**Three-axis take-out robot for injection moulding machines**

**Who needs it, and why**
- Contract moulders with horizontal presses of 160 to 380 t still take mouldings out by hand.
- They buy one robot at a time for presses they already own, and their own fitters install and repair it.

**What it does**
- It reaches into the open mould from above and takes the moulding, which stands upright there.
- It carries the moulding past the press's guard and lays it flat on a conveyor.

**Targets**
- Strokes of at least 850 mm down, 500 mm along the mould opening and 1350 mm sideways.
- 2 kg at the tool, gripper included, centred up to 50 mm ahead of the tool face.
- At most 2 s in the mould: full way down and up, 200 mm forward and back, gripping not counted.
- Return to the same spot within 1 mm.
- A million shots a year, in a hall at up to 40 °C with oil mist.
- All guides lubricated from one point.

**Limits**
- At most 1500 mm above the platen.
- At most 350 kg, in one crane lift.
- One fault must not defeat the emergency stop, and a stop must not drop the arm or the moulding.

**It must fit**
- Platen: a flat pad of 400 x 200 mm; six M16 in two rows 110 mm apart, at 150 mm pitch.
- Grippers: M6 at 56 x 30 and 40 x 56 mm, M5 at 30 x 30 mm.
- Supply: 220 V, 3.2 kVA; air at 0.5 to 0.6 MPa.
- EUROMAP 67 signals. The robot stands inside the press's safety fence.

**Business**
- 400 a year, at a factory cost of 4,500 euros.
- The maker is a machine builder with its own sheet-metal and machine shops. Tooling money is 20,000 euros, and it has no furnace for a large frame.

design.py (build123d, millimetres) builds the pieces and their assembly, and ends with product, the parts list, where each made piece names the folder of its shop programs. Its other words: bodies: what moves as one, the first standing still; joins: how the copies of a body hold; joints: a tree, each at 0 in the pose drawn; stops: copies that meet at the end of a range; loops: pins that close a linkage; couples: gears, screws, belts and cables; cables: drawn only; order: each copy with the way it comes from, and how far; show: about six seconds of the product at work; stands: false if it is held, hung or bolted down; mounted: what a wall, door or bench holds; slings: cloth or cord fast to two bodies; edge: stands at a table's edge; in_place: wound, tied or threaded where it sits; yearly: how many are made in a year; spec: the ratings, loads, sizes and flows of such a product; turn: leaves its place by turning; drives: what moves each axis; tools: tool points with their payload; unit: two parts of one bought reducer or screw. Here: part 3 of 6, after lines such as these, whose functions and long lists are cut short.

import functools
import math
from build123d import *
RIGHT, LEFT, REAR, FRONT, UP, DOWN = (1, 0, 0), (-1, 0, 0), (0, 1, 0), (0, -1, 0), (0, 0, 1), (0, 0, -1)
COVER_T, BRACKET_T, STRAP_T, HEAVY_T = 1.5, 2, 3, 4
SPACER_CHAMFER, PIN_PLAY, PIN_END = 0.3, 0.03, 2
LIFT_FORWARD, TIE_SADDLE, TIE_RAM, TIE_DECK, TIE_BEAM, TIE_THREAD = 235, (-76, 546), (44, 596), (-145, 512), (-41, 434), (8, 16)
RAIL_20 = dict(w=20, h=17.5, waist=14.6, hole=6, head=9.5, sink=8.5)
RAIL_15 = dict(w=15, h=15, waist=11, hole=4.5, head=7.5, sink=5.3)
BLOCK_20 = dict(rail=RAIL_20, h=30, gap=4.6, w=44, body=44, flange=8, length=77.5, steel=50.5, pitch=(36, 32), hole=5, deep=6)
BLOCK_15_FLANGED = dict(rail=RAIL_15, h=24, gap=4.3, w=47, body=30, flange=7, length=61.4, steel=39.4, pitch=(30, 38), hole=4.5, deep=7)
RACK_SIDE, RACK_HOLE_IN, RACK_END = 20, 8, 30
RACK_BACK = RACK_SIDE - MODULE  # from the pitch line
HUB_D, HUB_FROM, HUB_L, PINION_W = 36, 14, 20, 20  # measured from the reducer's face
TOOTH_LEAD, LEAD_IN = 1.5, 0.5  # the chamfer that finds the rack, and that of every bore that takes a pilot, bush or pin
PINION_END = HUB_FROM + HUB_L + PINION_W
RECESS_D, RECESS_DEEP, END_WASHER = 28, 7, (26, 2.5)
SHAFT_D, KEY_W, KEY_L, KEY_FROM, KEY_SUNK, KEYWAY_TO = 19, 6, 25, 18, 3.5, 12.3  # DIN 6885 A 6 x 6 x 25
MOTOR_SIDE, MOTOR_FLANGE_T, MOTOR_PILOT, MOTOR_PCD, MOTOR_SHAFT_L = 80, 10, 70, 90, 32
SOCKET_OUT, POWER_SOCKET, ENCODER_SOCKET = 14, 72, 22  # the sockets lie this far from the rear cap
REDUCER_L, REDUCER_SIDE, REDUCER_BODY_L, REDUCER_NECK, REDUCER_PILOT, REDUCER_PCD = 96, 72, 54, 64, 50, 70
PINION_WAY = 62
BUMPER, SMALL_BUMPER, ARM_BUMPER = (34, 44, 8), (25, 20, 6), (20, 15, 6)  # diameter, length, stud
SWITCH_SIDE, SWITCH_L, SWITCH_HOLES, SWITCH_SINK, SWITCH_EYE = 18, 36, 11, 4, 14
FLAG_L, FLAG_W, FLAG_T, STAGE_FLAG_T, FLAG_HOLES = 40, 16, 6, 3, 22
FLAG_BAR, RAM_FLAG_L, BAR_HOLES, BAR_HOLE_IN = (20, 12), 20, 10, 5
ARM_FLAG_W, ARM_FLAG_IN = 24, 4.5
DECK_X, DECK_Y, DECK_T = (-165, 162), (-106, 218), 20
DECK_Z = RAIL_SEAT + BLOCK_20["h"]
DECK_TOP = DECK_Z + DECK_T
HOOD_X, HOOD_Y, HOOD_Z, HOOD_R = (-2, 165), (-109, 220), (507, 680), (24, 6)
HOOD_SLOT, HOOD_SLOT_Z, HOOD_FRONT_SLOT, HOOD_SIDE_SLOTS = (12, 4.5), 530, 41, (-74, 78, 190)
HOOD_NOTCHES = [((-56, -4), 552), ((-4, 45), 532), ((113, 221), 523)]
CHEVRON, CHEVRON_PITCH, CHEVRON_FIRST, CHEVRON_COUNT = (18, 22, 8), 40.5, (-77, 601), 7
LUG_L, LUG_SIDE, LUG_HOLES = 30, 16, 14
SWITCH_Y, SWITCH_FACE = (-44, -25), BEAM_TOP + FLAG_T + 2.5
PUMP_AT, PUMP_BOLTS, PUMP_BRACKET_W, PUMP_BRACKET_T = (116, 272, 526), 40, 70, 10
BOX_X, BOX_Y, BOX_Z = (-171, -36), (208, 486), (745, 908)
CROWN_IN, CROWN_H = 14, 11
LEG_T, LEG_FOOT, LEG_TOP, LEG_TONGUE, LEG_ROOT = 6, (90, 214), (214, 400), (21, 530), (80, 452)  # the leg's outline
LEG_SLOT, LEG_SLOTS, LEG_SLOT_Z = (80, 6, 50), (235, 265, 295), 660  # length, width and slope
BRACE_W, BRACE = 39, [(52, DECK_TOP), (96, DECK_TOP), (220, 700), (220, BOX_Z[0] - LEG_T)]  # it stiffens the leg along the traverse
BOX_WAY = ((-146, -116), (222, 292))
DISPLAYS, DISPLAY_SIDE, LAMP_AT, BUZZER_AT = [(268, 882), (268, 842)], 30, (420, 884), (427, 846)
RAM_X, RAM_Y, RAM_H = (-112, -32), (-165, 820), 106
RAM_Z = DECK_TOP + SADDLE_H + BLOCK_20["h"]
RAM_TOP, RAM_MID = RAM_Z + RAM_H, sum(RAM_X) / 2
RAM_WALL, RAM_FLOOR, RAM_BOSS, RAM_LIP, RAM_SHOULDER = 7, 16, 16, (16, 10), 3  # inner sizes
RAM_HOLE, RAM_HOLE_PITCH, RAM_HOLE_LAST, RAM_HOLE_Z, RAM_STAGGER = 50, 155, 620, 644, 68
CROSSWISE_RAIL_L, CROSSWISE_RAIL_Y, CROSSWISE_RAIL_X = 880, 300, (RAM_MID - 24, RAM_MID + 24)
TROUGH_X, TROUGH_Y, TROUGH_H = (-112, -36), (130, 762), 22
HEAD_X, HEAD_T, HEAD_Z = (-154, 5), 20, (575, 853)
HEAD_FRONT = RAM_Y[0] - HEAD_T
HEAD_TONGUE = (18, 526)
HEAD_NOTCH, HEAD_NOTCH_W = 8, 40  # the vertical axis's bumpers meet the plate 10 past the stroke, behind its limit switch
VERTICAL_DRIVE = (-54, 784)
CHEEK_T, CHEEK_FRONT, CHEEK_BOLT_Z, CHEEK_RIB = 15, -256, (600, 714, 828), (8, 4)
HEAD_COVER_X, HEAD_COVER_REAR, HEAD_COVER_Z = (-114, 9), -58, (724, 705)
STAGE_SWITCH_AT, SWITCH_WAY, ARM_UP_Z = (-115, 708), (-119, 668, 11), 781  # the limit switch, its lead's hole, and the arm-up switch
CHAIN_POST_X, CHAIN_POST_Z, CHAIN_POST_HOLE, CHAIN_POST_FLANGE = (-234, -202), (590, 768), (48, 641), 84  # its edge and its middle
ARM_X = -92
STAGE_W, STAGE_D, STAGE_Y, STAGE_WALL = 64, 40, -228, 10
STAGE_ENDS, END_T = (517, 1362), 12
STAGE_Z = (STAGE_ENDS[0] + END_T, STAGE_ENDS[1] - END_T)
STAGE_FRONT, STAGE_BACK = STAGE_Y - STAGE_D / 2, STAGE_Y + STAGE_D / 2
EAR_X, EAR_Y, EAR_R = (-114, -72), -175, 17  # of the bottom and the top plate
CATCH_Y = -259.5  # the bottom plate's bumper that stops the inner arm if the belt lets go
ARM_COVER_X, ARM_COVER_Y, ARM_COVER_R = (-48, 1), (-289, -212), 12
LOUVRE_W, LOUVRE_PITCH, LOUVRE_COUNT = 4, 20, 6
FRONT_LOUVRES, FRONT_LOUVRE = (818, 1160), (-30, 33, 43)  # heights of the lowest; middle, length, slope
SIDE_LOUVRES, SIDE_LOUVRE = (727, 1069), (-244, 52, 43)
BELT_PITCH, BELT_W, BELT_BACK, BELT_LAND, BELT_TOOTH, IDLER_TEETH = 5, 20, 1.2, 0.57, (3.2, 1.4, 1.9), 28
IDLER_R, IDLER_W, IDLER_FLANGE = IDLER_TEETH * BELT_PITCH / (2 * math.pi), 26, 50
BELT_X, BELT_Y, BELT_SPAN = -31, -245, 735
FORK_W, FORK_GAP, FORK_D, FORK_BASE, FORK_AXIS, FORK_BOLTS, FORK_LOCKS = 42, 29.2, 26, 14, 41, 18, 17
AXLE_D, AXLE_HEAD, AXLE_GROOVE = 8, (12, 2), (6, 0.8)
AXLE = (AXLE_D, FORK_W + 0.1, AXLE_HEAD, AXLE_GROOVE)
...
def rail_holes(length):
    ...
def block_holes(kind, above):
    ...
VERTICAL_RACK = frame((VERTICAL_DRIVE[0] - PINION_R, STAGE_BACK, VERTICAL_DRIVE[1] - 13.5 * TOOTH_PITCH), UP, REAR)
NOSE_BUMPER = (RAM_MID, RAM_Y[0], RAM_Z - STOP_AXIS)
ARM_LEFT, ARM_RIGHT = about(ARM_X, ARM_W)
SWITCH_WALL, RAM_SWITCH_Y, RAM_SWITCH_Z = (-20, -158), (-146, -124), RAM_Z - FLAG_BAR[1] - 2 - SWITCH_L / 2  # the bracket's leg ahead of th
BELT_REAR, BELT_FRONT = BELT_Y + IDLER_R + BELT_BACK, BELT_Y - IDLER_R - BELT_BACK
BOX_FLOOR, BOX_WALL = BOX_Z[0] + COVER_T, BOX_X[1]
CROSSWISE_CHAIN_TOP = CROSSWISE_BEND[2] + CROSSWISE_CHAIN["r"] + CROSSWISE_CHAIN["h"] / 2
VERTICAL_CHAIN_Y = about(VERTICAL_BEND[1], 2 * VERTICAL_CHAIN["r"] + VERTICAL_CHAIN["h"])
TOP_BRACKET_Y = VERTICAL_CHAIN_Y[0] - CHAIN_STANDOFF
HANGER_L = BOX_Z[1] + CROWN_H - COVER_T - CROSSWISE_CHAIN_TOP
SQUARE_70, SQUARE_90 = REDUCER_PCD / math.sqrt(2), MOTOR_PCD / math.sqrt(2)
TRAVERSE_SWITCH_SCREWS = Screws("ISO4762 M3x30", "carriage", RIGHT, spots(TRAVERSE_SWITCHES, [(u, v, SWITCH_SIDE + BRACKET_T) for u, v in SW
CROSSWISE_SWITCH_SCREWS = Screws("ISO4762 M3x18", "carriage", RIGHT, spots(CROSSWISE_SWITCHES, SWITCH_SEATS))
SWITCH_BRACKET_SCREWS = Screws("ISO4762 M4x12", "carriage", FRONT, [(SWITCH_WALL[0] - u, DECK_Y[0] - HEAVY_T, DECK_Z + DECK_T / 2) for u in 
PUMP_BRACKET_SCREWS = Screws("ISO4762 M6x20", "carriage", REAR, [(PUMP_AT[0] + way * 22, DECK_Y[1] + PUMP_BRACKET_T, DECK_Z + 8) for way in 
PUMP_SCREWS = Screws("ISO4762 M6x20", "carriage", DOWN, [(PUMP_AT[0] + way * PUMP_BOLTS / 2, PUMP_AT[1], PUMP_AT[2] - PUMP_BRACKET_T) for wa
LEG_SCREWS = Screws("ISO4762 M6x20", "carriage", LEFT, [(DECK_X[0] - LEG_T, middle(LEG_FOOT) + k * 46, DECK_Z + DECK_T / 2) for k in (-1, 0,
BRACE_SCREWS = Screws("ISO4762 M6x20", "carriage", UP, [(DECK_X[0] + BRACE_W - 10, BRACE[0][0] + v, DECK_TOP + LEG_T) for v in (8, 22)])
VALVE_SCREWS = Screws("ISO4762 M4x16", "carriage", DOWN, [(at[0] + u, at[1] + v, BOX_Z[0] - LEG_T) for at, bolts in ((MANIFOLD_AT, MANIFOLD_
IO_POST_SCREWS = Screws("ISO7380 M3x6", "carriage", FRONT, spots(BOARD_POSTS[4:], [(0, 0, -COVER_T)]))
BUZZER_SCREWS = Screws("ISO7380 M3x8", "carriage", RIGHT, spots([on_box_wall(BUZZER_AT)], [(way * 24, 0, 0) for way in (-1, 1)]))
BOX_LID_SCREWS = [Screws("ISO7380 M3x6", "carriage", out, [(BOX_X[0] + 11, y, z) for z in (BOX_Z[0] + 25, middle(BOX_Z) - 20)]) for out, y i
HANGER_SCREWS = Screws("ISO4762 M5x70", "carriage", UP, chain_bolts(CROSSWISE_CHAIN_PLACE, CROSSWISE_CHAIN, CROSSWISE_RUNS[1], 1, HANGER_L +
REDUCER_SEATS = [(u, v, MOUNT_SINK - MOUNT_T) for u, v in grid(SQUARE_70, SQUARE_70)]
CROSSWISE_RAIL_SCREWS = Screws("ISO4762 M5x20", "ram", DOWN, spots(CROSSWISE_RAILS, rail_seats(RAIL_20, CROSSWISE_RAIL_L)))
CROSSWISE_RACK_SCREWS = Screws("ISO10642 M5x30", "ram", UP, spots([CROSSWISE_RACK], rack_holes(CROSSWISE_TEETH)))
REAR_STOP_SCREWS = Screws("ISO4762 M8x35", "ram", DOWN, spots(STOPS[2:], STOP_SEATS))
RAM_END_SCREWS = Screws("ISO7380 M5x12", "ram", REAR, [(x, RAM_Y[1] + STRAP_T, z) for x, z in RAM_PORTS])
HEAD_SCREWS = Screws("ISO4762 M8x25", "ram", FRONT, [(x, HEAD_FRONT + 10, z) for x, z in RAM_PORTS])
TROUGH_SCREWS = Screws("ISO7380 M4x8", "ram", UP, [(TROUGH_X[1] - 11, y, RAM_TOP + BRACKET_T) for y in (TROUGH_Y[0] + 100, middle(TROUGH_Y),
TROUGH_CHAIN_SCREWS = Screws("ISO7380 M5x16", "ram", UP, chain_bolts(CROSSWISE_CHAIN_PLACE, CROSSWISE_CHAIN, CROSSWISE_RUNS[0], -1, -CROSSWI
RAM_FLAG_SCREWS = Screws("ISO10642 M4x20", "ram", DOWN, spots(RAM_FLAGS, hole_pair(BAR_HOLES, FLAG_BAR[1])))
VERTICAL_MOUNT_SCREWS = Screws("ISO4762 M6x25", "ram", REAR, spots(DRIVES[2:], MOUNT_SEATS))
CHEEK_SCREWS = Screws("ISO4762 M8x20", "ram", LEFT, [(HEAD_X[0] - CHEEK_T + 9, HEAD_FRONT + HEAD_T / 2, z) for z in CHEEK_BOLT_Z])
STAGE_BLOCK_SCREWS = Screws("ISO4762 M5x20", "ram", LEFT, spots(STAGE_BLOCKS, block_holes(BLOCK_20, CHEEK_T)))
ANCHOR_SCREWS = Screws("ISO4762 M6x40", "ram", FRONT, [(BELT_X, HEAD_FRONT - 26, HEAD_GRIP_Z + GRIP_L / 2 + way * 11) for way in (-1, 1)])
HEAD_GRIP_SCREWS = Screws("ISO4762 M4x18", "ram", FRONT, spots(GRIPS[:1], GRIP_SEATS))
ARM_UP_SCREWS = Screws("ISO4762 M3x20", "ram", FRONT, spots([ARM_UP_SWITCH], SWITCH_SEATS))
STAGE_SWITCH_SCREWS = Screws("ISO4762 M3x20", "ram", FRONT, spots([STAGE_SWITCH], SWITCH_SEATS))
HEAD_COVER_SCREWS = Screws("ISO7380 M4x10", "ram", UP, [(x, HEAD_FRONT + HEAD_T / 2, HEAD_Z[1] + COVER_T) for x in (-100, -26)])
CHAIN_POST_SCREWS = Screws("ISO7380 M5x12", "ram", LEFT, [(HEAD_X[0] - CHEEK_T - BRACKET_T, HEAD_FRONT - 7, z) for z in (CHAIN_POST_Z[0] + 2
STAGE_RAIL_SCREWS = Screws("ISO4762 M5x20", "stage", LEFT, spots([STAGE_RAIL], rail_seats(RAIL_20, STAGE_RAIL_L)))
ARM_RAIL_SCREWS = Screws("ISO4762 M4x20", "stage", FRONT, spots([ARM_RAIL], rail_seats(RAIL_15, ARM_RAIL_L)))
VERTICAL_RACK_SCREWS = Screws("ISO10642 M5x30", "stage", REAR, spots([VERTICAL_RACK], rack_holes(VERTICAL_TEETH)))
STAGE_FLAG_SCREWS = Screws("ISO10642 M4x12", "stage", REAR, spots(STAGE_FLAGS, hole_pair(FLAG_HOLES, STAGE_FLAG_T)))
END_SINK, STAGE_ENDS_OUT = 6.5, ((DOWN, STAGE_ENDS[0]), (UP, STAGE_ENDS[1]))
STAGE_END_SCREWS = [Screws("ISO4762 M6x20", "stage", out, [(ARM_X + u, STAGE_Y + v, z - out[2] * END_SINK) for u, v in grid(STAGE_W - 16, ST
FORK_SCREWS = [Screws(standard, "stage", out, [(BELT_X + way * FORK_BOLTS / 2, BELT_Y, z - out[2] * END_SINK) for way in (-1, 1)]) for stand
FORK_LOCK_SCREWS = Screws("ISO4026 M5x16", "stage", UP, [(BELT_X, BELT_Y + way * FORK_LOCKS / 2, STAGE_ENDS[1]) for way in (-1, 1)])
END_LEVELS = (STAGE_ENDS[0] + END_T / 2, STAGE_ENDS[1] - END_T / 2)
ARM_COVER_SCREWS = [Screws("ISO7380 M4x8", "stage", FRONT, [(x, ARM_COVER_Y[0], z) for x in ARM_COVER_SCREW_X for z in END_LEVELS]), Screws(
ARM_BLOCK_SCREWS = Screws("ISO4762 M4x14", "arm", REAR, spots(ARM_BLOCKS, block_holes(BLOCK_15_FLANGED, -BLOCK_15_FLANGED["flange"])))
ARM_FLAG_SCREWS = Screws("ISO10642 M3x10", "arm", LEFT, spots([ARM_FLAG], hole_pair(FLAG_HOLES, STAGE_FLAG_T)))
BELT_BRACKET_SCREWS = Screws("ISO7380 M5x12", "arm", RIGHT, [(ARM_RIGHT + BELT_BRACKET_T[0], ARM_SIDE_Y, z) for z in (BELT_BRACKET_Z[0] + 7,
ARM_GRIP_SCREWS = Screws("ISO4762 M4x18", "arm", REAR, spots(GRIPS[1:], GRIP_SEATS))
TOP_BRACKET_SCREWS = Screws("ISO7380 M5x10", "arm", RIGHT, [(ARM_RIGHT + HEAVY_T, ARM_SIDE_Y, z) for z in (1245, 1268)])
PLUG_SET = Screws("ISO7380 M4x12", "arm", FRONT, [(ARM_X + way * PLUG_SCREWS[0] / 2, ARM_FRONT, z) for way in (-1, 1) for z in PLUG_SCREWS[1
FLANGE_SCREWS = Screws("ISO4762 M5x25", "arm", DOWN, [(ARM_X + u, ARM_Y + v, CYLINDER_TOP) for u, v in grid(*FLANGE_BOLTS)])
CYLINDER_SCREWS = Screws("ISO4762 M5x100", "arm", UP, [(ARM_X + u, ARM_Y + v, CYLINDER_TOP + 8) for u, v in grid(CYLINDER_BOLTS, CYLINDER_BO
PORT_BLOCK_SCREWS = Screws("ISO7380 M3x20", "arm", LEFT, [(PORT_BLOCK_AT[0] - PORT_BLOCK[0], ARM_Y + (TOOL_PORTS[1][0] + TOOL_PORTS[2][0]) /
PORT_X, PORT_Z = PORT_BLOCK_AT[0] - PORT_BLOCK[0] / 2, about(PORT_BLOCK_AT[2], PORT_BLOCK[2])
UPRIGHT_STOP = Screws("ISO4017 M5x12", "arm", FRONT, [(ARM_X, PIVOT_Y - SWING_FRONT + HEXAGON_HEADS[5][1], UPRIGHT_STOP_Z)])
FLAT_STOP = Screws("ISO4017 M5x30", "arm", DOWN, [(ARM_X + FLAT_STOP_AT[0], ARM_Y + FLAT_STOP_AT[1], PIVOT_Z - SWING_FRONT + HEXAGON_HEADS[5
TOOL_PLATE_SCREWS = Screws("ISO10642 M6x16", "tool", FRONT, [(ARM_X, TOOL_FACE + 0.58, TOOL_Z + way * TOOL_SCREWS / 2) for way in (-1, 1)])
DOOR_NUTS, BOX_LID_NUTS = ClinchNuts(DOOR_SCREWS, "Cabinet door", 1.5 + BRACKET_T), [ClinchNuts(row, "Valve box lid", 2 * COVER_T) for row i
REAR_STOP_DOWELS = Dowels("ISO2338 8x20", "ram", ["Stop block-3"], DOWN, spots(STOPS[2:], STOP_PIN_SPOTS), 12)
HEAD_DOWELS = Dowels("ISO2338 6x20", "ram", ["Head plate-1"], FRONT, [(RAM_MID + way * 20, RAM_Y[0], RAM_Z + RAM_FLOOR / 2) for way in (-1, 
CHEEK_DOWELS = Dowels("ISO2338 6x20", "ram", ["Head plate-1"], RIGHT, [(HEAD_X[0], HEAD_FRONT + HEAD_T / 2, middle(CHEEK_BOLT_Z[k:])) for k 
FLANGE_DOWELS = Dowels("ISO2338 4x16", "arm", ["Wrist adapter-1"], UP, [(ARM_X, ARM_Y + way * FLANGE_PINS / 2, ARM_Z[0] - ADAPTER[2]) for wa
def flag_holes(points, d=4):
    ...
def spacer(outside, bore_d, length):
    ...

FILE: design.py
@piece(HOOD_X[1], HOOD_Y[0], HOOD_Z[0])
def make_hood_side():
    (front, rear), (low, top) = HOOD_Y, HOOD_Z
    with BuildPart() as side:
        with BuildSketch(along_x(HOOD_X[1] - COVER_T)):
            profile([(front, low), (rear, low), (rear, top, HOOD_R[1]), (front, top, HOOD_R[0])])
            for y, height in HOOD_NOTCHES:
                profile([(y[0], low), (y[1], low), (y[1], height), (y[0], height)], CUT)
            chevrons(CHEVRON_FIRST, CHEVRON_COUNT, CHEVRON_PITCH)
            with Locations(*[(y, HOOD_SLOT_Z) for y in HOOD_SIDE_SLOTS]):
                SlotOverall(*HOOD_SLOT, mode=CUT)
        extrude(amount=COVER_T)
    return side.part


@functools.cache
def make_hood_lug():
    with BuildPart() as lug:
        block(about(LUG_HOLES / 2, LUG_L), (0, LUG_SIDE), (0, LUG_SIDE))
        bore([(0, 0, HOOD_SLOT_Z - DECK_TOP)], REAR, 4, LUG_SIDE)
        bore([(LUG_HOLES, LUG_SIDE / 2, 0)], UP, THREADS[5][1], LUG_SIDE)
    return lug.part


@piece(DECK_X[1] + SWITCH_SIDE, middle(SWITCH_Y), DECK_Z)
def make_switch_guard():
    with BuildPart() as guard:
        with BuildSketch(along_x(DECK_X[1] + SWITCH_SIDE)):
            with Locations((middle(SWITCH_Y), 522)):
                RectangleRounded(size(SWITCH_Y) + SWITCH_SIDE + 2, 42, 3)
        extrude(amount=BRACKET_T)
        TRAVERSE_SWITCH_SCREWS.clearance()
    return guard.part


@piece(SWITCH_WALL[0], DECK_Y[0], DECK_Z)
def make_switch_bracket():
    x, front = SWITCH_WALL
    with BuildPart() as bracket:
        with BuildSketch(along_z(DECK_Z)):
            folded([(x + HEAVY_T, front), (x + HEAVY_T, DECK_Y[0]), (x - 46, DECK_Y[0])], HEAVY_T)
        extrude(amount=DECK_T)
        block((x, x + HEAVY_T), (front, DECK_Y[0] - 2 * HEAVY_T - 1), (DECK_TOP, 552))
        SWITCH_BRACKET_SCREWS.clearance()
        CROSSWISE_SWITCH_SCREWS.thread(through=18)
    return bracket.part


def pump_angle():
    """Extruded angle, thick enough for a hand on the pump's lever."""
    front, rear, top, low = DECK_Y[1], PUMP_AT[1] + 22, PUMP_AT[2], DECK_Z - 2
    return [(front, top), (front, low), (front + PUMP_BRACKET_T, low), (front + PUMP_BRACKET_T, top - PUMP_BRACKET_T), (rear, top - PUMP_BRACKET_T), (rear, top)]


@piece(PUMP_AT[0], DECK_Y[1], PUMP_AT[2])
def make_pump_bracket():
    with BuildPart() as bracket:
        with BuildSketch(along_x(PUMP_AT[0] - PUMP_BRACKET_W / 2)):
            profile(pump_angle())
        extrude(amount=PUMP_BRACKET_W)
        PUMP_BRACKET_SCREWS.clearance()
        PUMP_SCREWS.clearance()
    return bracket.part


def box_way():
    with BuildSketch(along_z(BOX_Z[0] - LEG_T)) as way:
        with Locations((middle(BOX_WAY[0]), middle(BOX_WAY[1]))):
            RectangleRounded(size(BOX_WAY[0]), size(BOX_WAY[1]), 8)
    extrude(way.sketch, amount=LEG_T + COVER_T, mode=CUT)


@piece(DECK_X[0], LEG_FOOT[0], DECK_Z)
def make_valve_box_leg():
    outside, shelf, neck = DECK_X[0] - LEG_T, BOX_Z[0], BOX_Z[0] - 30
    edge = BOX_WALL + 7
    with BuildPart() as leg:
        with BuildSketch(along_y(LEG_TOP[1])):
            folded([(edge, shelf), (outside, shelf), (outside, neck)], LEG_T, 8)
        extrude(amount=size(LEG_TOP))
        with BuildSketch(along_x(outside)):
            profile([(LEG_FOOT[0], DECK_Z, 4), (LEG_FOOT[1], DECK_Z, 4), (LEG_FOOT[1], DECK_TOP + 12), (LEG_TOP[1], neck), (LEG_TOP[0], neck), (LEG_FOOT[0], DECK_TOP + 12)])
            with Locations(*[(y, LEG_SLOT_Z) for y in LEG_SLOTS]):
                SlotOverall(*LEG_SLOT, mode=CUT)
        extrude(amount=LEG_T)
        for wide, end in (LEG_ROOT, LEG_TONGUE):
            block((edge - wide, edge), (LEG_TOP[1], end), (shelf - LEG_T, shelf))
        box_way()
        LEG_SCREWS.clearance()
        VALVE_SCREWS.clearance()
    return leg.part


@piece(DECK_X[0], *BRACE[0])
def make_leg_brace():
    x, (rear, top) = DECK_X[0], BRACE[-1]
    with BuildPart() as brace:
        with BuildSketch(along_x(x)):
            folded(BRACE, LEG_T, 8)
        extrude(amount=BRACE_W)
        with BuildSketch(along_y(rear)):  # clear of the leg's bend
            profile([(x, top - 9), (x + 9, top), (x, top)])
        extrude(amount=LEG_T, mode=CUT)
        BRACE_SCREWS.clearance(LEG_T)
    return brace.part


@piece(BOX_WALL, BOX_Y[0], BOX_Z[0])
def make_valve_box():
    chain = about(CROSSWISE_BEND[0], CROSSWISE_CHAIN["w"] + 8)
    with BuildPart() as box:
        tray(Plane((BOX_WALL, middle(BOX_Y), middle(BOX_Z)), REAR, LEFT), size(BOX_Y), size(BOX_Z), size(BOX_X), COVER_T)
        block(chain, (CROSSWISE_CHAIN_ENDS[1] + CHAIN_END, BOX_Y[1]), (BOX_Z[0], CROSSWISE_CHAIN_TOP + 6), CUT)  # the chain's bend runs in here
        box_way()
        with BuildSketch(along_x(BOX_WALL - COVER_T)):
            with Locations(*DISPLAYS):
                Rectangle(DISPLAY_SIDE - 2.6, DISPLAY_SIDE - 2.6)
            with Locations(LAMP_AT):
                Circle(11.2)
            with Locations(BUZZER_AT):
                Circle(4.5)
        extrude(amount=COVER_T, mode=CUT)
        block((BOX_X[0] + 25, BOX_WALL - 22), about(HANGER_SCREWS.seats[0][1], 24), about(BOX_Z[1], 4 * COVER_T), CUT)  # the hangers rise into the crown
        for row in (VALVE_SCREWS, IO_POST_SCREWS, BUZZER_SCREWS, *BOX_LID_SCREWS):
            row.clearance()
    return box.part


@piece(middle(BOX_X), middle(BOX_Y), BOX_Z[1])
def make_valve_box_crown():
    with BuildPart() as crown:
        tray(Plane((middle(BOX_X), middle(BOX_Y), BOX_Z[1] + CROWN_H), REAR, DOWN), size(BOX_Y) - 2 * CROWN_IN, size(BOX_X) - 2 * CROWN_IN, CROWN_H, COVER_T)
        HANGER_SCREWS.clearance()
    return crown.part


@piece(BOX_X[0], BOX_Y[0], BOX_Z[0])
def make_valve_box_lid():
    x, front, rear = BOX_X[0], BOX_Y[0] + COVER_T, BOX_Y[1] - COVER_T
    with BuildPart() as lid:
        with BuildSketch(along_z(BOX_FLOOR + 0.5)):
            folded([(x + 17, rear), (x, rear), (x, front), (x + 17, front)], COVER_T)
        extrude(amount=size(BOX_Z) - 2 * COVER_T - 1)
        with BuildSketch(along_x(x)) as vents:
            with Locations((middle(BOX_Y), middle(BOX_Z))):
                Rectangle(size(BOX_Y) - 40, 40)
            chevrons((middle(BOX_Y) - 90, middle(BOX_Z)), 5, CHEVRON_PITCH)
        extrude([Face(wire) for wire in vents.sketch.face().inner_wires()], amount=COVER_T, dir=RIGHT, mode=CUT)
        for row in BOX_LID_NUTS:
            row.holes()
    return lid.part


@functools.cache
def make_chain_hanger():
    return spacer(10, THREADS[5][1], HANGER_L)


# ---------------------------------------------------------------- ram and head

def ram_outline(stock=0):
    """With the stock, it is the extrusion's: the underside, its shoulder and the rack's seat are milled."""
    (left, right), (lip, lip_t) = RAM_X, RAM_LIP
    shoulder, under, ledge = CROSSWISE_RAIL_X[0] - RAIL_20["w"] / 2 + stock, RAM_Z - stock, RAM_Z + lip_t
    backing = [(right + stock, ledge + RACK_SIDE - 1), (right, ledge + RACK_SIDE - 1)] * bool(stock)
    return [(left, RAM_Z - RAM_SHOULDER, 1), (shoulder, RAM_Z - RAM_SHOULDER), (shoulder, under), (right + lip, under), (right + lip, ledge + stock), (right + stock, ledge + stock), *backing,
            (right, RAM_TOP, 2), (left, RAM_TOP, 2)]


def ram_hollow():
    left, right, floor, roof = RAM_X[0] + RAM_WALL, RAM_X[1] - RAM_WALL, RAM_Z + RAM_FLOOR, RAM_TOP - RAM_WALL
    step = RAM_BOSS - RAM_WALL
    return [(left, floor, 4), (right, floor, 4), (right, roof - step, 3), (right - step, roof - step, 3), (right - step, roof, 3), (left + step, roof, 3), (left + step, roof - step, 3), (left, roof - step, 3)]


@piece(RAM_MID, 0, RAM_Z)
def make_ram():
    with BuildPart() as ram:
        with BuildSketch(along_y(RAM_Y[1])):
            profile(ram_outline())
            profile(ram_hollow(), CUT)
        extrude(amount=size(RAM_Y))
        bore([(RAM_X[1], RAM_HOLE_LAST - k * RAM_HOLE_PITCH, RAM_HOLE_Z) for k in range(5)], LEFT, RAM_HOLE, RAM_WALL)
        bore([(RAM_X[0], RAM_HOLE_LAST + RAM_STAGGER - k * RAM_HOLE_PITCH, RAM_HOLE_Z) for k in range(6)], RIGHT, RAM_HOLE, RAM_WALL)
        for row, through in ((CROSSWISE_RAIL_SCREWS, 26), (CROSSWISE_RACK_SCREWS, 30), (REAR_STOP_SCREWS, 40), (TROUGH_CHAIN_SCREWS, 20), (RAM_FLAG_SCREWS, FLAG_BAR[1] + RAM_LIP[1])):
            row.thread(through)
        for row in (HEAD_SCREWS, RAM_END_SCREWS, TROUGH_SCREWS):
            row.thread()
        HEAD_DOWELS.slide()
        REAR_STOP_DOWELS.slide()
        tapped([(RAM_X[0], TIE_RAM[0] + LIFT_FORWARD, TIE_RAM[1])], RIGHT, *TIE_THREAD)
    return ram.part


@piece(RAM_MID, RAM_Y[1], RAM_Z)
def make_ram_end_plate():
    with BuildPart() as plate:
        with BuildSketch(along_y(RAM_Y[1] + STRAP_T)):
            profile(ram_outline())
        extrude(amount=STRAP_T)
        RAM_END_SCREWS.clearance()
    return plate.part


@piece(middle(TROUGH_X), TROUGH_Y[0], RAM_TOP)
def make_chain_trough():
    with BuildPart() as trough:
        with BuildSketch(along_y(TROUGH_Y[1])):
            folded([(TROUGH_X[0], RAM_TOP + TROUGH_H), (TROUGH_X[0], RAM_TOP), (TROUGH_X[1], RAM_TOP), (TROUGH_X[1], RAM_TOP + TROUGH_H)], BRACKET_T)
        extrude(amount=size(TROUGH_Y))
        TROUGH_SCREWS.clearance()
        TROUGH_CHAIN_SCREWS.clearance()
    return trough.part


@functools.cache
def make_ram_flag():
    """Flat bar, with its two screws near one edge."""
    with BuildPart() as flag:
        block(about(0, RAM_FLAG_L), (-BAR_HOLE_IN, FLAG_BAR[0] - BAR_HOLE_IN), (0, FLAG_BAR[1]))
        flag_holes(hole_pair(BAR_HOLES, FLAG_BAR[1]))
    return flag.part


@piece(RAM_MID, RAM_Y[0], RAM_Z)
def make_head_plate():
    (left, right), (low, top), (half, chin) = HEAD_X, HEAD_Z, HEAD_TONGUE
    near, far = about(EAR_X[1], HEAD_NOTCH_W)
    with BuildPart() as head:
        with BuildSketch(along_y(RAM_Y[0])):
            profile([(left, low + HEAD_NOTCH), (RAM_MID - half, low + HEAD_NOTCH, 8), (RAM_MID - half, chin, 8), (RAM_MID + half, chin, 8), (RAM_MID + half, low, 8), (right, low, 3), (right, top, 3),
                     (far, top), (far, top - HEAD_NOTCH, 7.5), (near, top - HEAD_NOTCH, 7.5), (near, top), (left, top)])
            with Locations(VERTICAL_DRIVE):
                Circle(PINION_WAY / 2, mode=CUT)
            with Locations(SWITCH_WAY[:2]):
                Circle(SWITCH_WAY[2] / 2, mode=CUT)
        extrude(amount=HEAD_T)
        HEAD_SCREWS.counterbore(10)
        bore([NOSE_BUMPER], FRONT, BUMPER[2], HEAD_T)
        for row in (VERTICAL_MOUNT_SCREWS, ANCHOR_SCREWS):
            row.thread(through=50)
        for row in (CHEEK_SCREWS, HEAD_COVER_SCREWS, STAGE_SWITCH_SCREWS):
            row.thread()
        HEAD_DOWELS.press()
        CHEEK_DOWELS.press()
    return head.part

@piece(HEAD_X[0], RAM_Y[0], HEAD_Z[0])
def make_head_cheek():
    with BuildPart() as cheek:
        with BuildSketch(along_x(HEAD_X[0] - CHEEK_T)):
            profile([(RAM_Y[0], HEAD_Z[0]), (RAM_Y[0], HEAD_Z[1]), (CHEEK_FRONT, HEAD_Z[1], 8), (CHEEK_FRONT, HEAD_Z[0], 8)])
        extrude(amount=CHEEK_T)
        shoulder = STAGE_Y + BLOCK_20["w"] / 2
        block((HEAD_X[0], HEAD_X[0] + CHEEK_RIB[1]), (shoulder, shoulder + CHEEK_RIB[0]), HEAD_Z)
        CHEEK_SCREWS.counterbore(9)
        CHEEK_DOWELS.slide()
        ARM_UP_SCREWS.thread()
        STAGE_BLOCK_SCREWS.clearance()
        CHAIN_POST_SCREWS.thread(through=20)
    return cheek.part


@piece(BELT_X, HEAD_FRONT, HEAD_GRIP_Z)
def make_belt_anchor():
    with BuildPart() as anchor:
        block(about(BELT_X, GRIP_W), (BELT_REAR, HEAD_FRONT), (HEAD_GRIP_Z, HEAD_GRIP_Z + GRIP_L))
        ANCHOR_SCREWS.counterbore(15)
        HEAD_GRIP_SCREWS.thread()
    return anchor.part


@piece(HEAD_COVER_X[1], HEAD_FRONT, HEAD_Z[1])
def make_head_cover():
    (left, right), top = HEAD_COVER_X, HEAD_Z[1] + COVER_T
    with BuildPart() as cover:
        with BuildSketch(along_y(HEAD_COVER_REAR)):
            folded([(right, HEAD_COVER_Z[1]), (right, top), (left, top), (left, HEAD_COVER_Z[0])], COVER_T, 2)
        extrude(amount=HEAD_COVER_REAR - HEAD_FRONT)
        block((left, left + 8), (HEAD_FRONT, RAM_Y[0] + 1), (HEAD_COVER_Z[0], top), CUT)
        block(about(EAR_X[1], SMALL_BUMPER[0] + 7), (HEAD_FRONT, EAR_Y + 16), (HEAD_Z[1], top), CUT)
        fillet(cover.edges().filter_by(Axis.X).group_by(Axis.Z)[0], 8)
        HEAD_COVER_SCREWS.clearance()
    return cover.part


@piece(HEAD_X[0] - CHEEK_T, VERTICAL_CHAIN_Y[1], CHAIN_POST_Z[0])
def make_chain_post():
    x, y = HEAD_X[0] - CHEEK_T, VERTICAL_CHAIN_Y[1] + BRACKET_T
    with BuildPart() as post:
        with BuildSketch(along_z(CHAIN_POST_Z[0])):
            folded([(x, y - CHAIN_POST_FLANGE), (x, y), (CHAIN_POST_X[0], y)], BRACKET_T)
        extrude(amount=size(CHAIN_POST_Z))
        with BuildSketch(along_y(y)):
            with Locations((CHAIN_POST_X[1], CHAIN_POST_HOLE[1])):
                Circle(CHAIN_POST_HOLE[0] / 2)
            with Locations(*[(CHAIN_POST_X[1], VERTICAL_CHAIN_ENDS[0] + CHAIN_END / 2 - k * 16) for k in (0, 1)]):
                SlotOverall(46, THREADS[5][1])
        extrude(amount=BRACKET_T, mode=CUT)
        CHAIN_POST_SCREWS.clearance()
    return post.part


# ---------------------------------------------------------------- middle stage

def stage_outline(stock=0):
    """Seats for the arm's rail in front, the rack behind and the stage's own rail on the left; with the stock, it is the extrusion's."""
    left, right = about(ARM_X, STAGE_W)
    front = [(ARM_X - RAIL_15["w"] / 2 + u, STAGE_FRONT - v) for u, v in seat(RAIL_15["w"] + 2, stock)]
    back = [(VERTICAL_RACK.position.X - RACK_BACK + u, STAGE_BACK + v) for u, v in seat(RACK_SIDE, stock)]
    side = [(left - v, STAGE_Y + RAIL_20["w"] / 2 - u) for u, v in seat(RAIL_20["w"] + 2, stock)]
    return [(left, STAGE_FRONT, 1), *front, (right, STAGE_FRONT, 1), (right, STAGE_BACK, 1), *back[::-1], (left, STAGE_BACK, 1), *side]


def stage_hollow():
    return [(ARM_X + a * (STAGE_W / 2 - STAGE_WALL), STAGE_Y + b * (STAGE_D / 2 - STAGE_WALL), 6) for a, b in ((-1, -1), (1, -1), (1, 1), (-1, 1))]


@piece(ARM_X, STAGE_Y, STAGE_Z[0])
def make_middle_stage():
    with BuildPart() as stage:
        with BuildSketch(along_z(STAGE_Z[0])):
            profile(stage_outline())
            profile(stage_hollow(), CUT)
        extrude(amount=size(STAGE_Z))
        for row in (STAGE_RAIL_SCREWS, ARM_RAIL_SCREWS, VERTICAL_RACK_SCREWS):
            row.thread(through=row.length + 5)
        for row in (STAGE_FLAG_SCREWS, *STAGE_END_SCREWS):
            row.thread()
    return stage.part


def stage_end(k, stud):
    """An end plate: it closes the stage, carries an idler's fork and the cover, and has an ear for a bumper. The top one's ear is as wide as the stage."""
    low = END_LEVELS[k] - END_T / 2
    (ear_left, ear_right), ear_end = about(EAR_X[k], 2 * EAR_R), EAR_Y + EAR_R
    left, right, front = min(ARM_X - STAGE_W / 2, ear_left), ARM_COVER_X[1] - COVER_T, ARM_COVER_Y[0] + COVER_T
    (near, far), tip = about(ARM_X, ARM_BUMPER[0] + 4), CATCH_Y - ARM_BUMPER[0] / 2
    tongue = [] if k else [(near, STAGE_FRONT, 8), (near, tip, 10), (far, tip, 10), (far, STAGE_FRONT, 8)]
    with BuildPart() as plate:
        with BuildSketch(along_z(low)):
            profile([(left, STAGE_FRONT, 2), *tongue, (ARM_COVER_X[0], STAGE_FRONT, 8), (ARM_COVER_X[0], front, 2), (right, front, ARM_COVER_R - COVER_T), (right, STAGE_BACK, 2),
                     (ear_right, STAGE_BACK, 8), (ear_right, ear_end, 10), (left, ear_end, 10)])
        extrude(amount=END_T)
        STAGE_END_SCREWS[k].counterbore(END_SINK)
        FORK_SCREWS[k].counterbore(END_SINK)
        if k:
            FORK_LOCK_SCREWS.thread(through=END_T)
        else:
            bore([(ARM_X, CATCH_Y, low)], UP, ARM_BUMPER[2], END_T)
        bore([(EAR_X[k], EAR_Y, low)], UP, stud, END_T)
        for row in ARM_COVER_SCREWS:
            row.thread()
    return plate.part


@piece(ARM_X, STAGE_Y, STAGE_ENDS[0])
def make_stage_bottom_plate():
    return stage_end(0, BUMPER[2])


@piece(ARM_X, STAGE_Y, STAGE_Z[1])
def make_stage_top_plate():
    return stage_end(1, SMALL_BUMPER[2])


@functools.cache
def make_idler_fork():
    with BuildPart() as fork:
        with BuildSketch(Plane.YZ):
            profile([(-FORK_D / 2, 0), (FORK_D / 2, 0), (FORK_D / 2, FORK_AXIS + 12, 8), (-FORK_D / 2, FORK_AXIS + 12, 8)])
        extrude(amount=FORK_W / 2, both=True)
        block(about(0, FORK_GAP), about(0, FORK_D), (FORK_BASE, 2 * FORK_AXIS), CUT)
        bore([(-FORK_W / 2, 0, FORK_AXIS)], RIGHT, AXLE_D, FORK_W)
        bore([(way * FORK_BOLTS / 2, 0, 0) for way in (-1, 1)], UP, 6, FORK_BASE)
    return fork.part


def headed_pin(d, grip, head, groove):
    """Its head lies under z = 0; an E-clip sits in the groove beyond the grip."""
    r, neck, end = (d - PIN_PLAY) / 2, groove[0] / 2, grip + groove[1] + PIN_END
    with BuildPart() as pin:
        with BuildSketch(Plane.XZ):
            profile([(0, -head[1]), (head[0] / 2, -head[1]), (head[0] / 2, 0), (r, 0), (r, grip), (neck, grip), (neck, grip + groove[1]), (r, grip + groove[1]), (r, end - 0.5), (r - 0.5, end), (0, end)])
        revolve(axis=Axis.Z)
    return pin.part


@functools.cache
def make_idler_axle():
    return headed_pin(*AXLE)


@functools.cache
def make_idler_bush():
    """Its flange lies under z = 0, and is chamfered to find the fork."""
    seat_d, length, flange, t = IDLER_BUSH
    with BuildPart() as bush:
        with BuildSketch(Plane.XZ):
            profile([(0, -t), (flange / 2 - LEAD_IN, -t), (flange / 2, LEAD_IN - t), (flange / 2, 0), (seat_d / 2, 0), (seat_d / 2, length - SPACER_CHAMFER), (seat_d / 2 - SPACER_CHAMFER, length), (0, length)])
        revolve(axis=Axis.Z)
        Hole(AXLE_D / 2)
    return bush.part


@piece(ARM_COVER_X[1], ARM_COVER_Y[0], STAGE_ENDS[0])
def make_arm_cover():
    (left, right), (front, rear) = ARM_COVER_X, ARM_COVER_Y
    with BuildPart() as cover:
        with BuildSketch(along_z(STAGE_ENDS[0])):
            folded([(left, front), (right, front), (right, rear)], COVER_T, ARM_COVER_R - COVER_T)
        extrude(amount=size(STAGE_ENDS))
        for plane, lowest, (at, length, slope) in ((along_y(front + COVER_T), FRONT_LOUVRES, FRONT_LOUVRE), (along_x(right - COVER_T), SIDE_LOUVRES, SIDE_LOUVRE)):
            with BuildSketch(plane):
                with Locations(*[(at, z + k * LOUVRE_PITCH) for z in lowest for k in range(LOUVRE_COUNT)]):
                    SlotOverall(length, LOUVRE_W, rotation=slope)
            extrude(amount=COVER_T, mode=CUT)
        for row in ARM_COVER_SCREWS:
            row.clearance()
    return cover.part


# ---------------------------------------------------------------- inner arm and wrist

def arm_outline(stock=0):
    """With the stock on the blocks' seat, it is the extrusion's."""
    flutes = [(ARM_X + x + u, ARM_FRONT + v) for x in (-18, 0, 18) for u, v in ((-1, 0), (0, 0.6), (1, 0))]
    back = [(ARM_X - BLOCK_15_FLANGED["w"] / 2 + u, ARM_BACK + v) for u, v in seat(BLOCK_15_FLANGED["w"] + 2, stock)]
    return [(ARM_LEFT, ARM_FRONT, 2), *flutes, (ARM_RIGHT, ARM_FRONT, 2), (ARM_RIGHT, ARM_BACK, 1), *back[::-1], (ARM_LEFT, ARM_BACK, 1)]


def arm_hollow():
    left, right, front, back = ARM_LEFT + ARM_WALLS["left"], ARM_RIGHT - ARM_WALLS["right"], ARM_FRONT + ARM_WALLS["front"], ARM_BACK - ARM_WALLS["back"]
    return [(left, front, 1), (right, front, 1), (right, back, 1), (left, back, 1)]


@piece(ARM_X, ARM_Y, ARM_Z[0])
def make_inner_arm():
    with BuildPart() as arm:
        with BuildSketch(along_z(ARM_Z[0])):
            profile(arm_outline())
            profile(arm_hollow(), CUT)
        extrude(amount=size(ARM_Z))
        with BuildSketch(along_x(ARM_LEFT)):  # the hoses enter here
            with Locations((ARM_Y - 1.5, middle(ARM_WINDOW))):
                RectangleRounded(19, size(ARM_WINDOW), 6)
        extrude(amount=ARM_WALLS["left"], mode=CUT)
        for row in (ARM_BLOCK_SCREWS, BELT_BRACKET_SCREWS, TOP_BRACKET_SCREWS):
            row.thread(through=16)
        PLUG_SET.clearance()
        ARM_FLAG_SCREWS.thread()
    return arm.part


def make_arm_flag():
    with BuildPart() as flag:
        with BuildSketch():
            with Locations((0, ARM_FLAG_W / 2 - ARM_FLAG_IN)):
                RectangleRounded(FLAG_L, ARM_FLAG_W, 2)
        extrude(amount=STAGE_FLAG_T)
        flag_holes(hole_pair(FLAG_HOLES, STAGE_FLAG_T), 3)
    return flag.part


@piece(ARM_RIGHT, BELT_FRONT, BELT_BRACKET_Z[0])
def make_belt_bracket():
    leg, tongue = ARM_RIGHT + BELT_BRACKET_T[0], BELT_FRONT - BELT_BRACKET_T[1]
    with BuildPart() as bracket:
        with BuildSketch(along_z(BELT_BRACKET_Z[0])):
            profile([(ARM_RIGHT, ARM_FRONT + 2), (leg, ARM_FRONT + 2), (leg, tongue), (BELT_X + GRIP_W / 2, tongue), (BELT_X + GRIP_W / 2, BELT_FRONT), (ARM_RIGHT, BELT_FRONT)])
        extrude(amount=size(BELT_BRACKET_Z))
        BELT_BRACKET_SCREWS.clearance()
        ARM_GRIP_SCREWS.thread(through=22)
    return bracket.part


@piece(ARM_RIGHT, TOP_BRACKET_Y, ARM_Z[1])
def make_top_bracket():
    front, (edge, low) = TOP_BRACKET_Y - HEAVY_T, TOP_BRACKET[-1]
    with BuildPart() as bracket:
        with BuildSketch(along_z(low)):
            folded([(edge, front), (ARM_RIGHT + HEAVY_T, front), (ARM_RIGHT + HEAVY_T, ARM_BACK - 2)], HEAVY_T)
        extrude(amount=ARM_Z[1] - low)
        with BuildSketch(along_y(TOP_BRACKET_Y)):
            profile([*TOP_BRACKET, (edge, ARM_Z[1])])
            for x, z, slope in TOP_BRACKET_SLOTS:
                with Locations((x, z)):
                    SlotOverall(54, THREADS[5][1], rotation=slope, mode=CUT)
        extrude(amount=HEAVY_T)
        TOP_BRACKET_SCREWS.clearance()
    return bracket.part


@piece(ARM_X, ARM_Y, ARM_Z[0])
def make_wrist_adapter():
    (_, front, _), (right, _, _), (_, back, _), _ = arm_hollow()
    with BuildPart() as adapter:
        with BuildSketch(along_z(ARM_Z[0])):
            with Locations((ARM_X, ARM_Y)):
                RectangleRounded(*ADAPTER[:2], 3)
            with Locations((ARM_X - PLUG_LEFT - HOSE_WAY[0] / 2, ARM_Y)):
                RectangleRounded(*HOSE_WAY, 4, mode=CUT)
        extrude(amount=-ADAPTER[2])
        with BuildSketch(along_z(ARM_Z[0])):
            profile([(ARM_X - PLUG_LEFT, front, 2), (right - PLUG_PLAY, front, 2), (right - PLUG_PLAY, back - PLUG_PLAY, 2), (ARM_X - PLUG_LEFT, back - PLUG_PLAY, 2)])
        extrude(amount=PLUG_L)
        chamfer(adapter.faces().sort_by(Axis.Z)[-1].edges(), 2 * LEAD_IN)
        FLANGE_SCREWS.thread(through=WRIST_FLANGE[2] + ADAPTER[2])
        PLUG_SET.thread()
        FLANGE_DOWELS.press()
    return adapter.part


@piece(ARM_X, ARM_Y, CYLINDER_TOP)
def make_wrist_flange():
    with BuildPart() as flange:
        with BuildSketch(along_z(CYLINDER_TOP)):
            with Locations((ARM_X, ARM_Y)):
                RectangleRounded(*WRIST_FLANGE[:2], 3)
            with Locations((ARM_X - WRIST_FLANGE[0] / 2, ARM_Y)):
                RectangleRounded(36, HOSE_WAY[1], 4, mode=CUT)
        extrude(amount=WRIST_FLANGE[2])
        FLANGE_SCREWS.clearance()
        CYLINDER_SCREWS.counterbore(WRIST_FLANGE[2])
        FLANGE_DOWELS.slide()
    return flange.part


@piece(ARM_X, ARM_Y, HOUSING_TOP)
def make_wrist_housing():
    (front, rear), chin, (left, right) = about(ARM_Y, HOUSING_SIDE), HOUSING_TOP - HOUSING_L, about(ARM_X, HOUSING_SIDE)
    eye, flute_z = PIVOT_Y - front, chin + FLUTE[1] / 2 + 9
    with BuildPart() as housing:
        block((left, right), (front, rear), (chin, HOUSING_TOP))
        with BuildSketch(along_x(ARM_X - CHEEKS_W / 2)):
            profile([(front, chin), (front, PIVOT_Z - eye - 1, eye), (PIVOT_Y + 6, PIVOT_Z - eye - 1, eye), (ARM_Y + 2, CHEEK_HEEL, eye), (rear, CHEEK_HEEL), (rear, chin)])
        extrude(amount=CHEEKS_W)
        with BuildSketch(along_x(left)):  # the left cheek is thicker where it holds the stop bolt
            profile([(rear - HEEL_W - 2 * eye, chin), (rear - HEEL_W, chin, eye), (rear - HEEL_W, CHEEK_HEEL), (rear, CHEEK_HEEL), (rear, chin + 1), (rear - HEEL_W - 2 * eye, chin + 1)])
        extrude(amount=(HOUSING_SIDE - CHEEKS_W) / 2)
        with BuildSketch(along_y(rear)):
            near, far = about(ARM_X, CHEEKS_GAP)
            profile([(near, PIVOT_Z - 20), (far, PIVOT_Z - 20), (far, GAP_TOP, 7.5), (near, GAP_TOP, 7.5)])
        extrude(amount=HOUSING_SIDE, mode=CUT)
        for plane in (along_x(right), along_y(front)):  # flutes in the right and front faces
            with BuildSketch(plane):
                with Locations((ARM_Y if plane.z_dir.X else ARM_X, flute_z)):
                    RectangleRounded(*FLUTE, 3.5)
            extrude(amount=-FLUTE_DEEP, mode=CUT)
        bore([(ARM_X, ARM_Y, HOUSING_TOP)], DOWN, GUIDE_D, HOUSING_TOP - GAP_TOP + 4)
        lead_in([(ARM_X, ARM_Y, HOUSING_TOP)], DOWN, GUIDE_D)
        bore([(ARM_X - CHEEKS_W / 2, PIVOT_Y, PIVOT_Z)], RIGHT, PIVOT_D, CHEEKS_W)
        lead_in([(ARM_X - CHEEKS_W / 2, PIVOT_Y, PIVOT_Z)], RIGHT, PIVOT_D)
        tapped([(right if z > chin else ARM_X + CHEEKS_W / 2, ARM_Y + y, z) for y, z in HOUSING_HOLES], LEFT, 3, 6)
        UPRIGHT_STOP.thread(through=HOUSING_SIDE / 2)
        for row in (CYLINDER_SCREWS, PORT_BLOCK_SCREWS, FLAT_STOP):
            row.thread()
    return housing.part


@piece(*PORT_BLOCK_AT)
def make_port_block():
    """Four air passages with a fitting's thread at each end, and the gripper switches' socket"""
    (x, y, _), (low, top), ports = PORT_BLOCK_AT, PORT_Z, [ARM_Y + v for v, _ in TOOL_PORTS]
    socket_at = (PORT_X, ARM_Y + TOOL_SOCKET_Y, low)
    with BuildPart() as ports_block:
        block((x - PORT_BLOCK[0], x), about(y, PORT_BLOCK[1]), PORT_Z)
        bore([(PORT_X, v, top) for v in ports], DOWN, FITTING_STUD[0] - THREADS[5][0], PORT_BLOCK[2])
        for z, way in ((top, DOWN), (low, UP)):
            bore([(PORT_X, v, z) for v in ports], way, FITTING_STUD[0], FITTING_STUD[1] + 2)
        bore([socket_at], UP, SOCKET_THREAD[0], SOCKET_THREAD[2] + 2)
        bore([socket_at], UP, SOCKET_THREAD[0] - SOCKET_THREAD[1], PORT_BLOCK[2])
        PORT_BLOCK_SCREWS.clearance()
    return ports_block.part


@piece(ARM_X, ARM_Y, ROD_TIP)
def make_crosshead():
    r, end, neck, stud = CROSSHEAD_D / 2, ROD_TIP - CROSSHEAD_L, STUD_RELIEF[0] / 2, STUD[0] / 2
    relief, tip = ROD_TIP + STUD_RELIEF[1], ROD_TIP + STUD[1]
    with BuildPart() as head:
        with BuildSketch(Plane((ARM_X, ARM_Y, 0), RIGHT, FRONT)):
            profile([(0, end), (r - 0.5, end), (r, end + 0.5), (r, ROD_TIP - 0.5), (r - 0.5, ROD_TIP), (neck, ROD_TIP), (neck, relief), (stud, relief), (stud, tip - 0.8), (stud - 0.8, tip), (0, tip)])
        revolve(axis=Axis((ARM_X, ARM_Y, 0), UP))
        block(about(ARM_X, LINK_SLOT), about(ARM_Y, GUIDE_D), (end, end + CROSSHEAD_SLOT), CUT)
        bore([(ARM_X - GUIDE_D / 2, *ROD_PIN)], RIGHT, PIN_SEAT, GUIDE_D)
    return head.part


def make_flip_link():
    with BuildPart() as link:
        with BuildSketch():
            with Locations((LINK_L / 2, 0)):
                Rectangle(LINK_L, LINK_SHANK)
            with Locations((0, 0), (LINK_L, 0)):
                Circle(LINK_W / 2)
                Circle(LINK_EYE / 2, mode=CUT)
        extrude(amount=LINK_T / 2, both=True)
    return link.part


@piece(ARM_X, PIVOT_Y, PIVOT_Z)
def make_swing_block():
    face, bridge = PIVOT_Y - SWING_FRONT, PIVOT_Y - SWING_FRONT + SWING_BRIDGE
    low, high = PIVOT_Z + SWING_Z[0], PIVOT_Z + SWING_Z[1]
    with BuildPart() as swing:
        with BuildSketch(along_x(ARM_X - SWING_W / 2)):
            profile([(face, low), (PIVOT_Y, low, 6), (CRANK_PIN[0] + 1, CRANK_PIN[1] - 8.5, 5), (CRANK_PIN[0] + 8.5, CRANK_PIN[1] - 1, 5), (PIVOT_Y + 8, PIVOT_Z + 9, 8), (bridge + 2, PIVOT_Z + 11, 6), (bridge, high), (face, high)])
        extrude(amount=SWING_W)
        block(about(ARM_X, LINK_SLOT), (bridge, ARM_Y + 20), (low - 20, high), CUT)
        bore([(ARM_X - SWING_W / 2, PIVOT_Y, PIVOT_Z)], RIGHT, BUSH_OD, SWING_W)
        for way in (1, -1):
            lead_in([(ARM_X - way * SWING_W / 2, PIVOT_Y, PIVOT_Z)], (way, 0, 0), BUSH_OD)
        bore([(ARM_X - SWING_W / 2, *CRANK_PIN)], RIGHT, PIN_SEAT, SWING_W)
        lead_in([(ARM_X + SWING_W / 2, *CRANK_PIN)], LEFT, PIN_SEAT)
        TOOL_PLATE_SCREWS.thread(through=TOOL_T + SWING_BRIDGE)
    return swing.part


def make_pivot_pin():
    return headed_pin(*PIVOT_PIN)


@piece(ARM_X, TOOL_FACE, TOOL_Z)
def make_tool_plate():
    face = Plane((ARM_X, TOOL_FACE, TOOL_Z), RIGHT, FRONT)
    with BuildPart() as plate:
        with BuildSketch(face) as outline:
            Rectangle(TOOL_SIDE, TOOL_SIDE)
            chamfer(outline.vertices(), TOOL_CORNER)
        extrude(amount=-TOOL_T)
        with Locations(face):
            with Locations(*TOOL_M6):
                Hole(3)
            with Locations(*TOOL_M5):
                Hole(2.5)
            with GridLocations(0, TOOL_SCREWS, 1, 2):
                CounterSinkHole(6.6 / 2, 14.6 / 2, counter_sink_angle=90)
    return plate.part


# ---------------------------------------------------------------- bought: guides, drives, belt

def rail_section(rail, play=0):
    w, n, h = rail["w"] / 2 + play, rail["waist"] / 2 + play, rail["h"]
    half = [(w, -play), (w, h * 0.45), (n, h * 0.58), (n, h * 0.68), (w, h * 0.8), (w, h * 0.95 + play), (w - h * 0.05, h + play)]
    profile(half + [(-u, v) for u, v in half[::-1]])


def make_rail(rail, length):
    with BuildPart() as bar:
        with BuildSketch(Plane.YZ):
            rail_section(rail)
        extrude(amount=length / 2, both=True)
        with Locations(*[(x, 0, rail["h"]) for x in rail_holes(length)]):
            CounterBoreHole(rail["hole"] / 2, rail["head"] / 2, rail["sink"], rail["h"])
    return bar.part


def make_ball_block(kind):
    h = kind["h"]
    with BuildPart() as runner:
        block(about(0, kind["steel"]), about(0, kind["body"]), (kind["gap"], h))
        block(about(0, kind["steel"]), about(0, kind["w"]), (h - kind["flange"], h))
        block(about(0, kind["length"]), about(0, kind["body"] - 1.5), (kind["gap"], h - 1.5))  # end caps with wipers
        with BuildSketch(Plane.YZ):
            rail_section(kind["rail"], 0.05)
        extrude(amount=kind["length"], both=True, mode=CUT)
        bore(block_holes(kind, 0), DOWN, kind["hole"], kind["deep"])
    return runner.part


def make_motor(length):
    """Flange on z = 0, shaft toward -z, sockets toward +x."""
    half = MOTOR_SIDE / 2
    with BuildPart() as motor:
        with BuildSketch():
            RectangleRounded(MOTOR_SIDE, MOTOR_SIDE, 5)
            with Locations(*grid(SQUARE_90, SQUARE_90)):
                Circle(THREADS[6][1] / 2, mode=CUT)
        extrude(amount=MOTOR_FLANGE_T)
        for low, high, side in ((MOTOR_FLANGE_T, length - 40, MOTOR_SIDE), (length - 40, length - 39, MOTOR_SIDE - 2), (length - 39, length, MOTOR_SIDE - 0.5)):
            with BuildSketch(along_z(low)) as frame_section:
                Rectangle(side, side)
                chamfer(frame_section.vertices(), 17)
                with Locations(*grid(SQUARE_90, SQUARE_90)):
                    Circle(7.5, mode=CUT)
            extrude(amount=high - low)
        chamfer(motor.faces().sort_by(Axis.Z)[-1].edges(), 1.5)
        boss([(0, 0, 0)], DOWN, MOTOR_PILOT - 0.03, 3)
        for back, width in ((POWER_SOCKET, 22), (ENCODER_SOCKET, 18)):
            block((half - 1, half + SOCKET_OUT), about(0, width), about(length - back, width))
        bore([(0, 0, -3)], UP, SHAFT_D + 0.1, 103)
        bore([(0, 0, 19.9)], UP, 43, 60.2)
    return motor.part


@functools.cache
def make_rotor():
    with BuildPart() as rotor:
        boss([(0, 0, -MOTOR_SHAFT_L)], UP, SHAFT_D, MOTOR_SHAFT_L + 99)
        boss([(0, 0, 20)], UP, 42, 60)
        block((0, KEYWAY_TO - 0.3), about(0, KEY_W), (-MOTOR_SHAFT_L + 3, -7))
    return rotor.part


@functools.cache
def make_reducer():
    """Output face on z = 0, motor flange on top."""
    flange = REDUCER_L - 11
    with BuildPart() as case:
        with BuildSketch():
            RectangleRounded(REDUCER_SIDE, REDUCER_SIDE, 8)
        extrude(amount=REDUCER_BODY_L)
        boss([(0, 0, REDUCER_BODY_L)], UP, REDUCER_NECK, flange - REDUCER_BODY_L)
        with BuildSketch(along_z(flange)):
            RectangleRounded(MOTOR_SIDE, MOTOR_SIDE, 5)
            with Locations(*grid(SQUARE_90, SQUARE_90)):
                Circle(3, mode=CUT)
        extrude(amount=REDUCER_L - flange)
        boss([(0, 0, 0)], DOWN, REDUCER_PILOT - 0.03, 5)
        bore([(u, v, 0) for u, v, _ in REDUCER_SEATS], UP, 5, 13)
        for z, d, length in ((-5, 25.1, 25), (19.9, 48, 20.2), (40, 14.1, 12), (51.9, 40.1, 38.2), (90, 30, 3), (REDUCER_L - 4, MOTOR_PILOT, 4)):
            bore([(0, 0, z)], UP, d, length)
    return case.part


@functools.cache
def make_reducer_output():
    end = RECESS_DEEP - PINION_END + 0.5
    with BuildPart() as shaft:
        boss([(0, 0, end)], UP, SHAFT_D - 0.01, -HUB_FROM - end)
        chamfer(shaft.faces().sort_by(Axis.Z)[0].edges(), 0.5)
        boss([(0, 0, -HUB_FROM)], UP, 25, HUB_FROM + 20)
        boss([(0, 0, 20)], UP, 46, 20)  # planet carrier
        bore([(0, 0, 40)], DOWN, 15, 14)
        bore([(0, 0, end)], UP, 6, 17)
        with BuildSketch(along_x(SHAFT_D / 2 - KEY_SUNK)):
            with Locations((0, -KEY_FROM - KEY_L / 2)):
                SlotOverall(KEY_L, KEY_W, rotation=90)
        extrude(amount=KEY_W, mode=CUT)
    return shaft.part


@functools.cache
def make_reducer_input():
    with BuildPart() as hub:
        boss([(0, 0, 27)], UP, 14, 25)  # sun gear
        boss([(0, 0, 52)], UP, 40, 38)
        bore([(0, 0, 90)], DOWN, SHAFT_D, 28)
        block((0, KEYWAY_TO), about(0, KEY_W), (62, 90), CUT)
    return hub.part


@functools.cache
def make_key():
    with BuildPart() as key:
        with BuildSketch():
            SlotOverall(KEY_L, KEY_W)
        extrude(amount=KEY_W)
    return key.part

def make_bumper(d, length, stud):
    with BuildPart() as bumper:
        Cylinder(d / 2, length, align=LOW)
        fillet(bumper.faces().sort_by(Axis.Z)[-1].edges(), 3)
        bore([(0, 0, length)], DOWN, 0.4 * d, 0.4 * length)
        boss([(0, 0, 0)], DOWN, stud, 11)
    return bumper.part


def belt_point(s, out):
    """The point that lies s round the belt from the lower idler's +x side, and out from its pitch line."""
    half_turn, r = math.pi * IDLER_R, IDLER_R + out
    side, s = (1, s) if s < BELT_SPAN + half_turn else (-1, s - BELT_SPAN - half_turn)
    angle = max(s - BELT_SPAN, 0) / IDLER_R
    return side * r * math.cos(angle), BELT_SPAN / 2 + side * (min(s, BELT_SPAN) - BELT_SPAN / 2 + r * math.sin(angle))


def make_belt():
    root, tip, deep = BELT_TOOTH
    tooth = [(-root / 2, -BELT_LAND), (-tip / 2, -BELT_LAND - deep), (tip / 2, -BELT_LAND - deep), (root / 2, -BELT_LAND)]
    with BuildPart() as belt:
        with BuildSketch():
            with Locations((0, BELT_SPAN / 2)):
                SlotCenterToCenter(BELT_SPAN, 2 * (IDLER_R + BELT_BACK), rotation=90)
            profile([belt_point((k + 0.5) * BELT_PITCH + u, v) for k in range(2 * BELT_SPAN // BELT_PITCH + IDLER_TEETH) for u, v in tooth], CUT)
        extrude(amount=BELT_W / 2, both=True)
    return belt.part


def belt_gap(x, y):
    """A gap for one belt tooth, open toward +x from the land at x."""
    root, tip, deep = BELT_TOOTH
    return [(x + 0.3, y - root / 2 - 0.3), (x + 0.3, y + root / 2 + 0.3), (x - deep - 0.15, y + tip / 2 + 0.15), (x - deep - 0.15, y - tip / 2 - 0.15)]


@functools.cache
def make_idler():
    land = IDLER_R - BELT_LAND - 0.03
    with BuildPart() as idler:
        with BuildSketch():
            Circle(land)
            for k in range(IDLER_TEETH):
                profile([tuple(Vector(p).rotate(Axis.Z, (k + 0.5) * 360 / IDLER_TEETH))[:2] for p in belt_gap(land, 0)], CUT)
        extrude(amount=BELT_W / 2 + 1, both=True)
        for way in (UP, DOWN):
            boss([(0, 0, way[2] * (BELT_W / 2 + 1))], way, IDLER_FLANGE, (IDLER_W - BELT_W) / 2 - 1)
            bore([(0, 0, way[2] * (IDLER_W / 2 - BEARING[2]))], way, BEARING[1] - 0.01, BEARING[2])
        Hole(11.5)
    return idler.part


def make_ring(inside, outside, width):
    with BuildPart() as ring:
        Cylinder(outside / 2, width, align=LOW)
        Hole(inside / 2)
    return ring.part


@functools.cache
def make_dowel(d, length):
    with BuildPart() as pin:
        Cylinder(d / 2, length, align=LOW)
        chamfer(pin.edges().filter_by(GeomType.CIRCLE), d / 10)
    return pin.part


def make_pivot_bush():
    with BuildPart() as bush:
        with Locations((0, 0, BUSH_T - BUSH_L)):
            Cylinder(BUSH_OD / 2, BUSH_L, align=(Align.CENTER, Align.CENTER, Align.MIN))
        Cylinder(BUSH_FLANGE / 2, BUSH_T, align=(Align.CENTER, Align.CENTER, Align.MIN))
        Cylinder(BUSH_BORE / 2, 3 * BUSH_L, mode=Mode.SUBTRACT)
        rims = bush.edges().filter_by(GeomType.CIRCLE).group_by(Axis.Z)
        chamfer(rims[0] + rims[-1], BUSH_CH)
    return bush.part
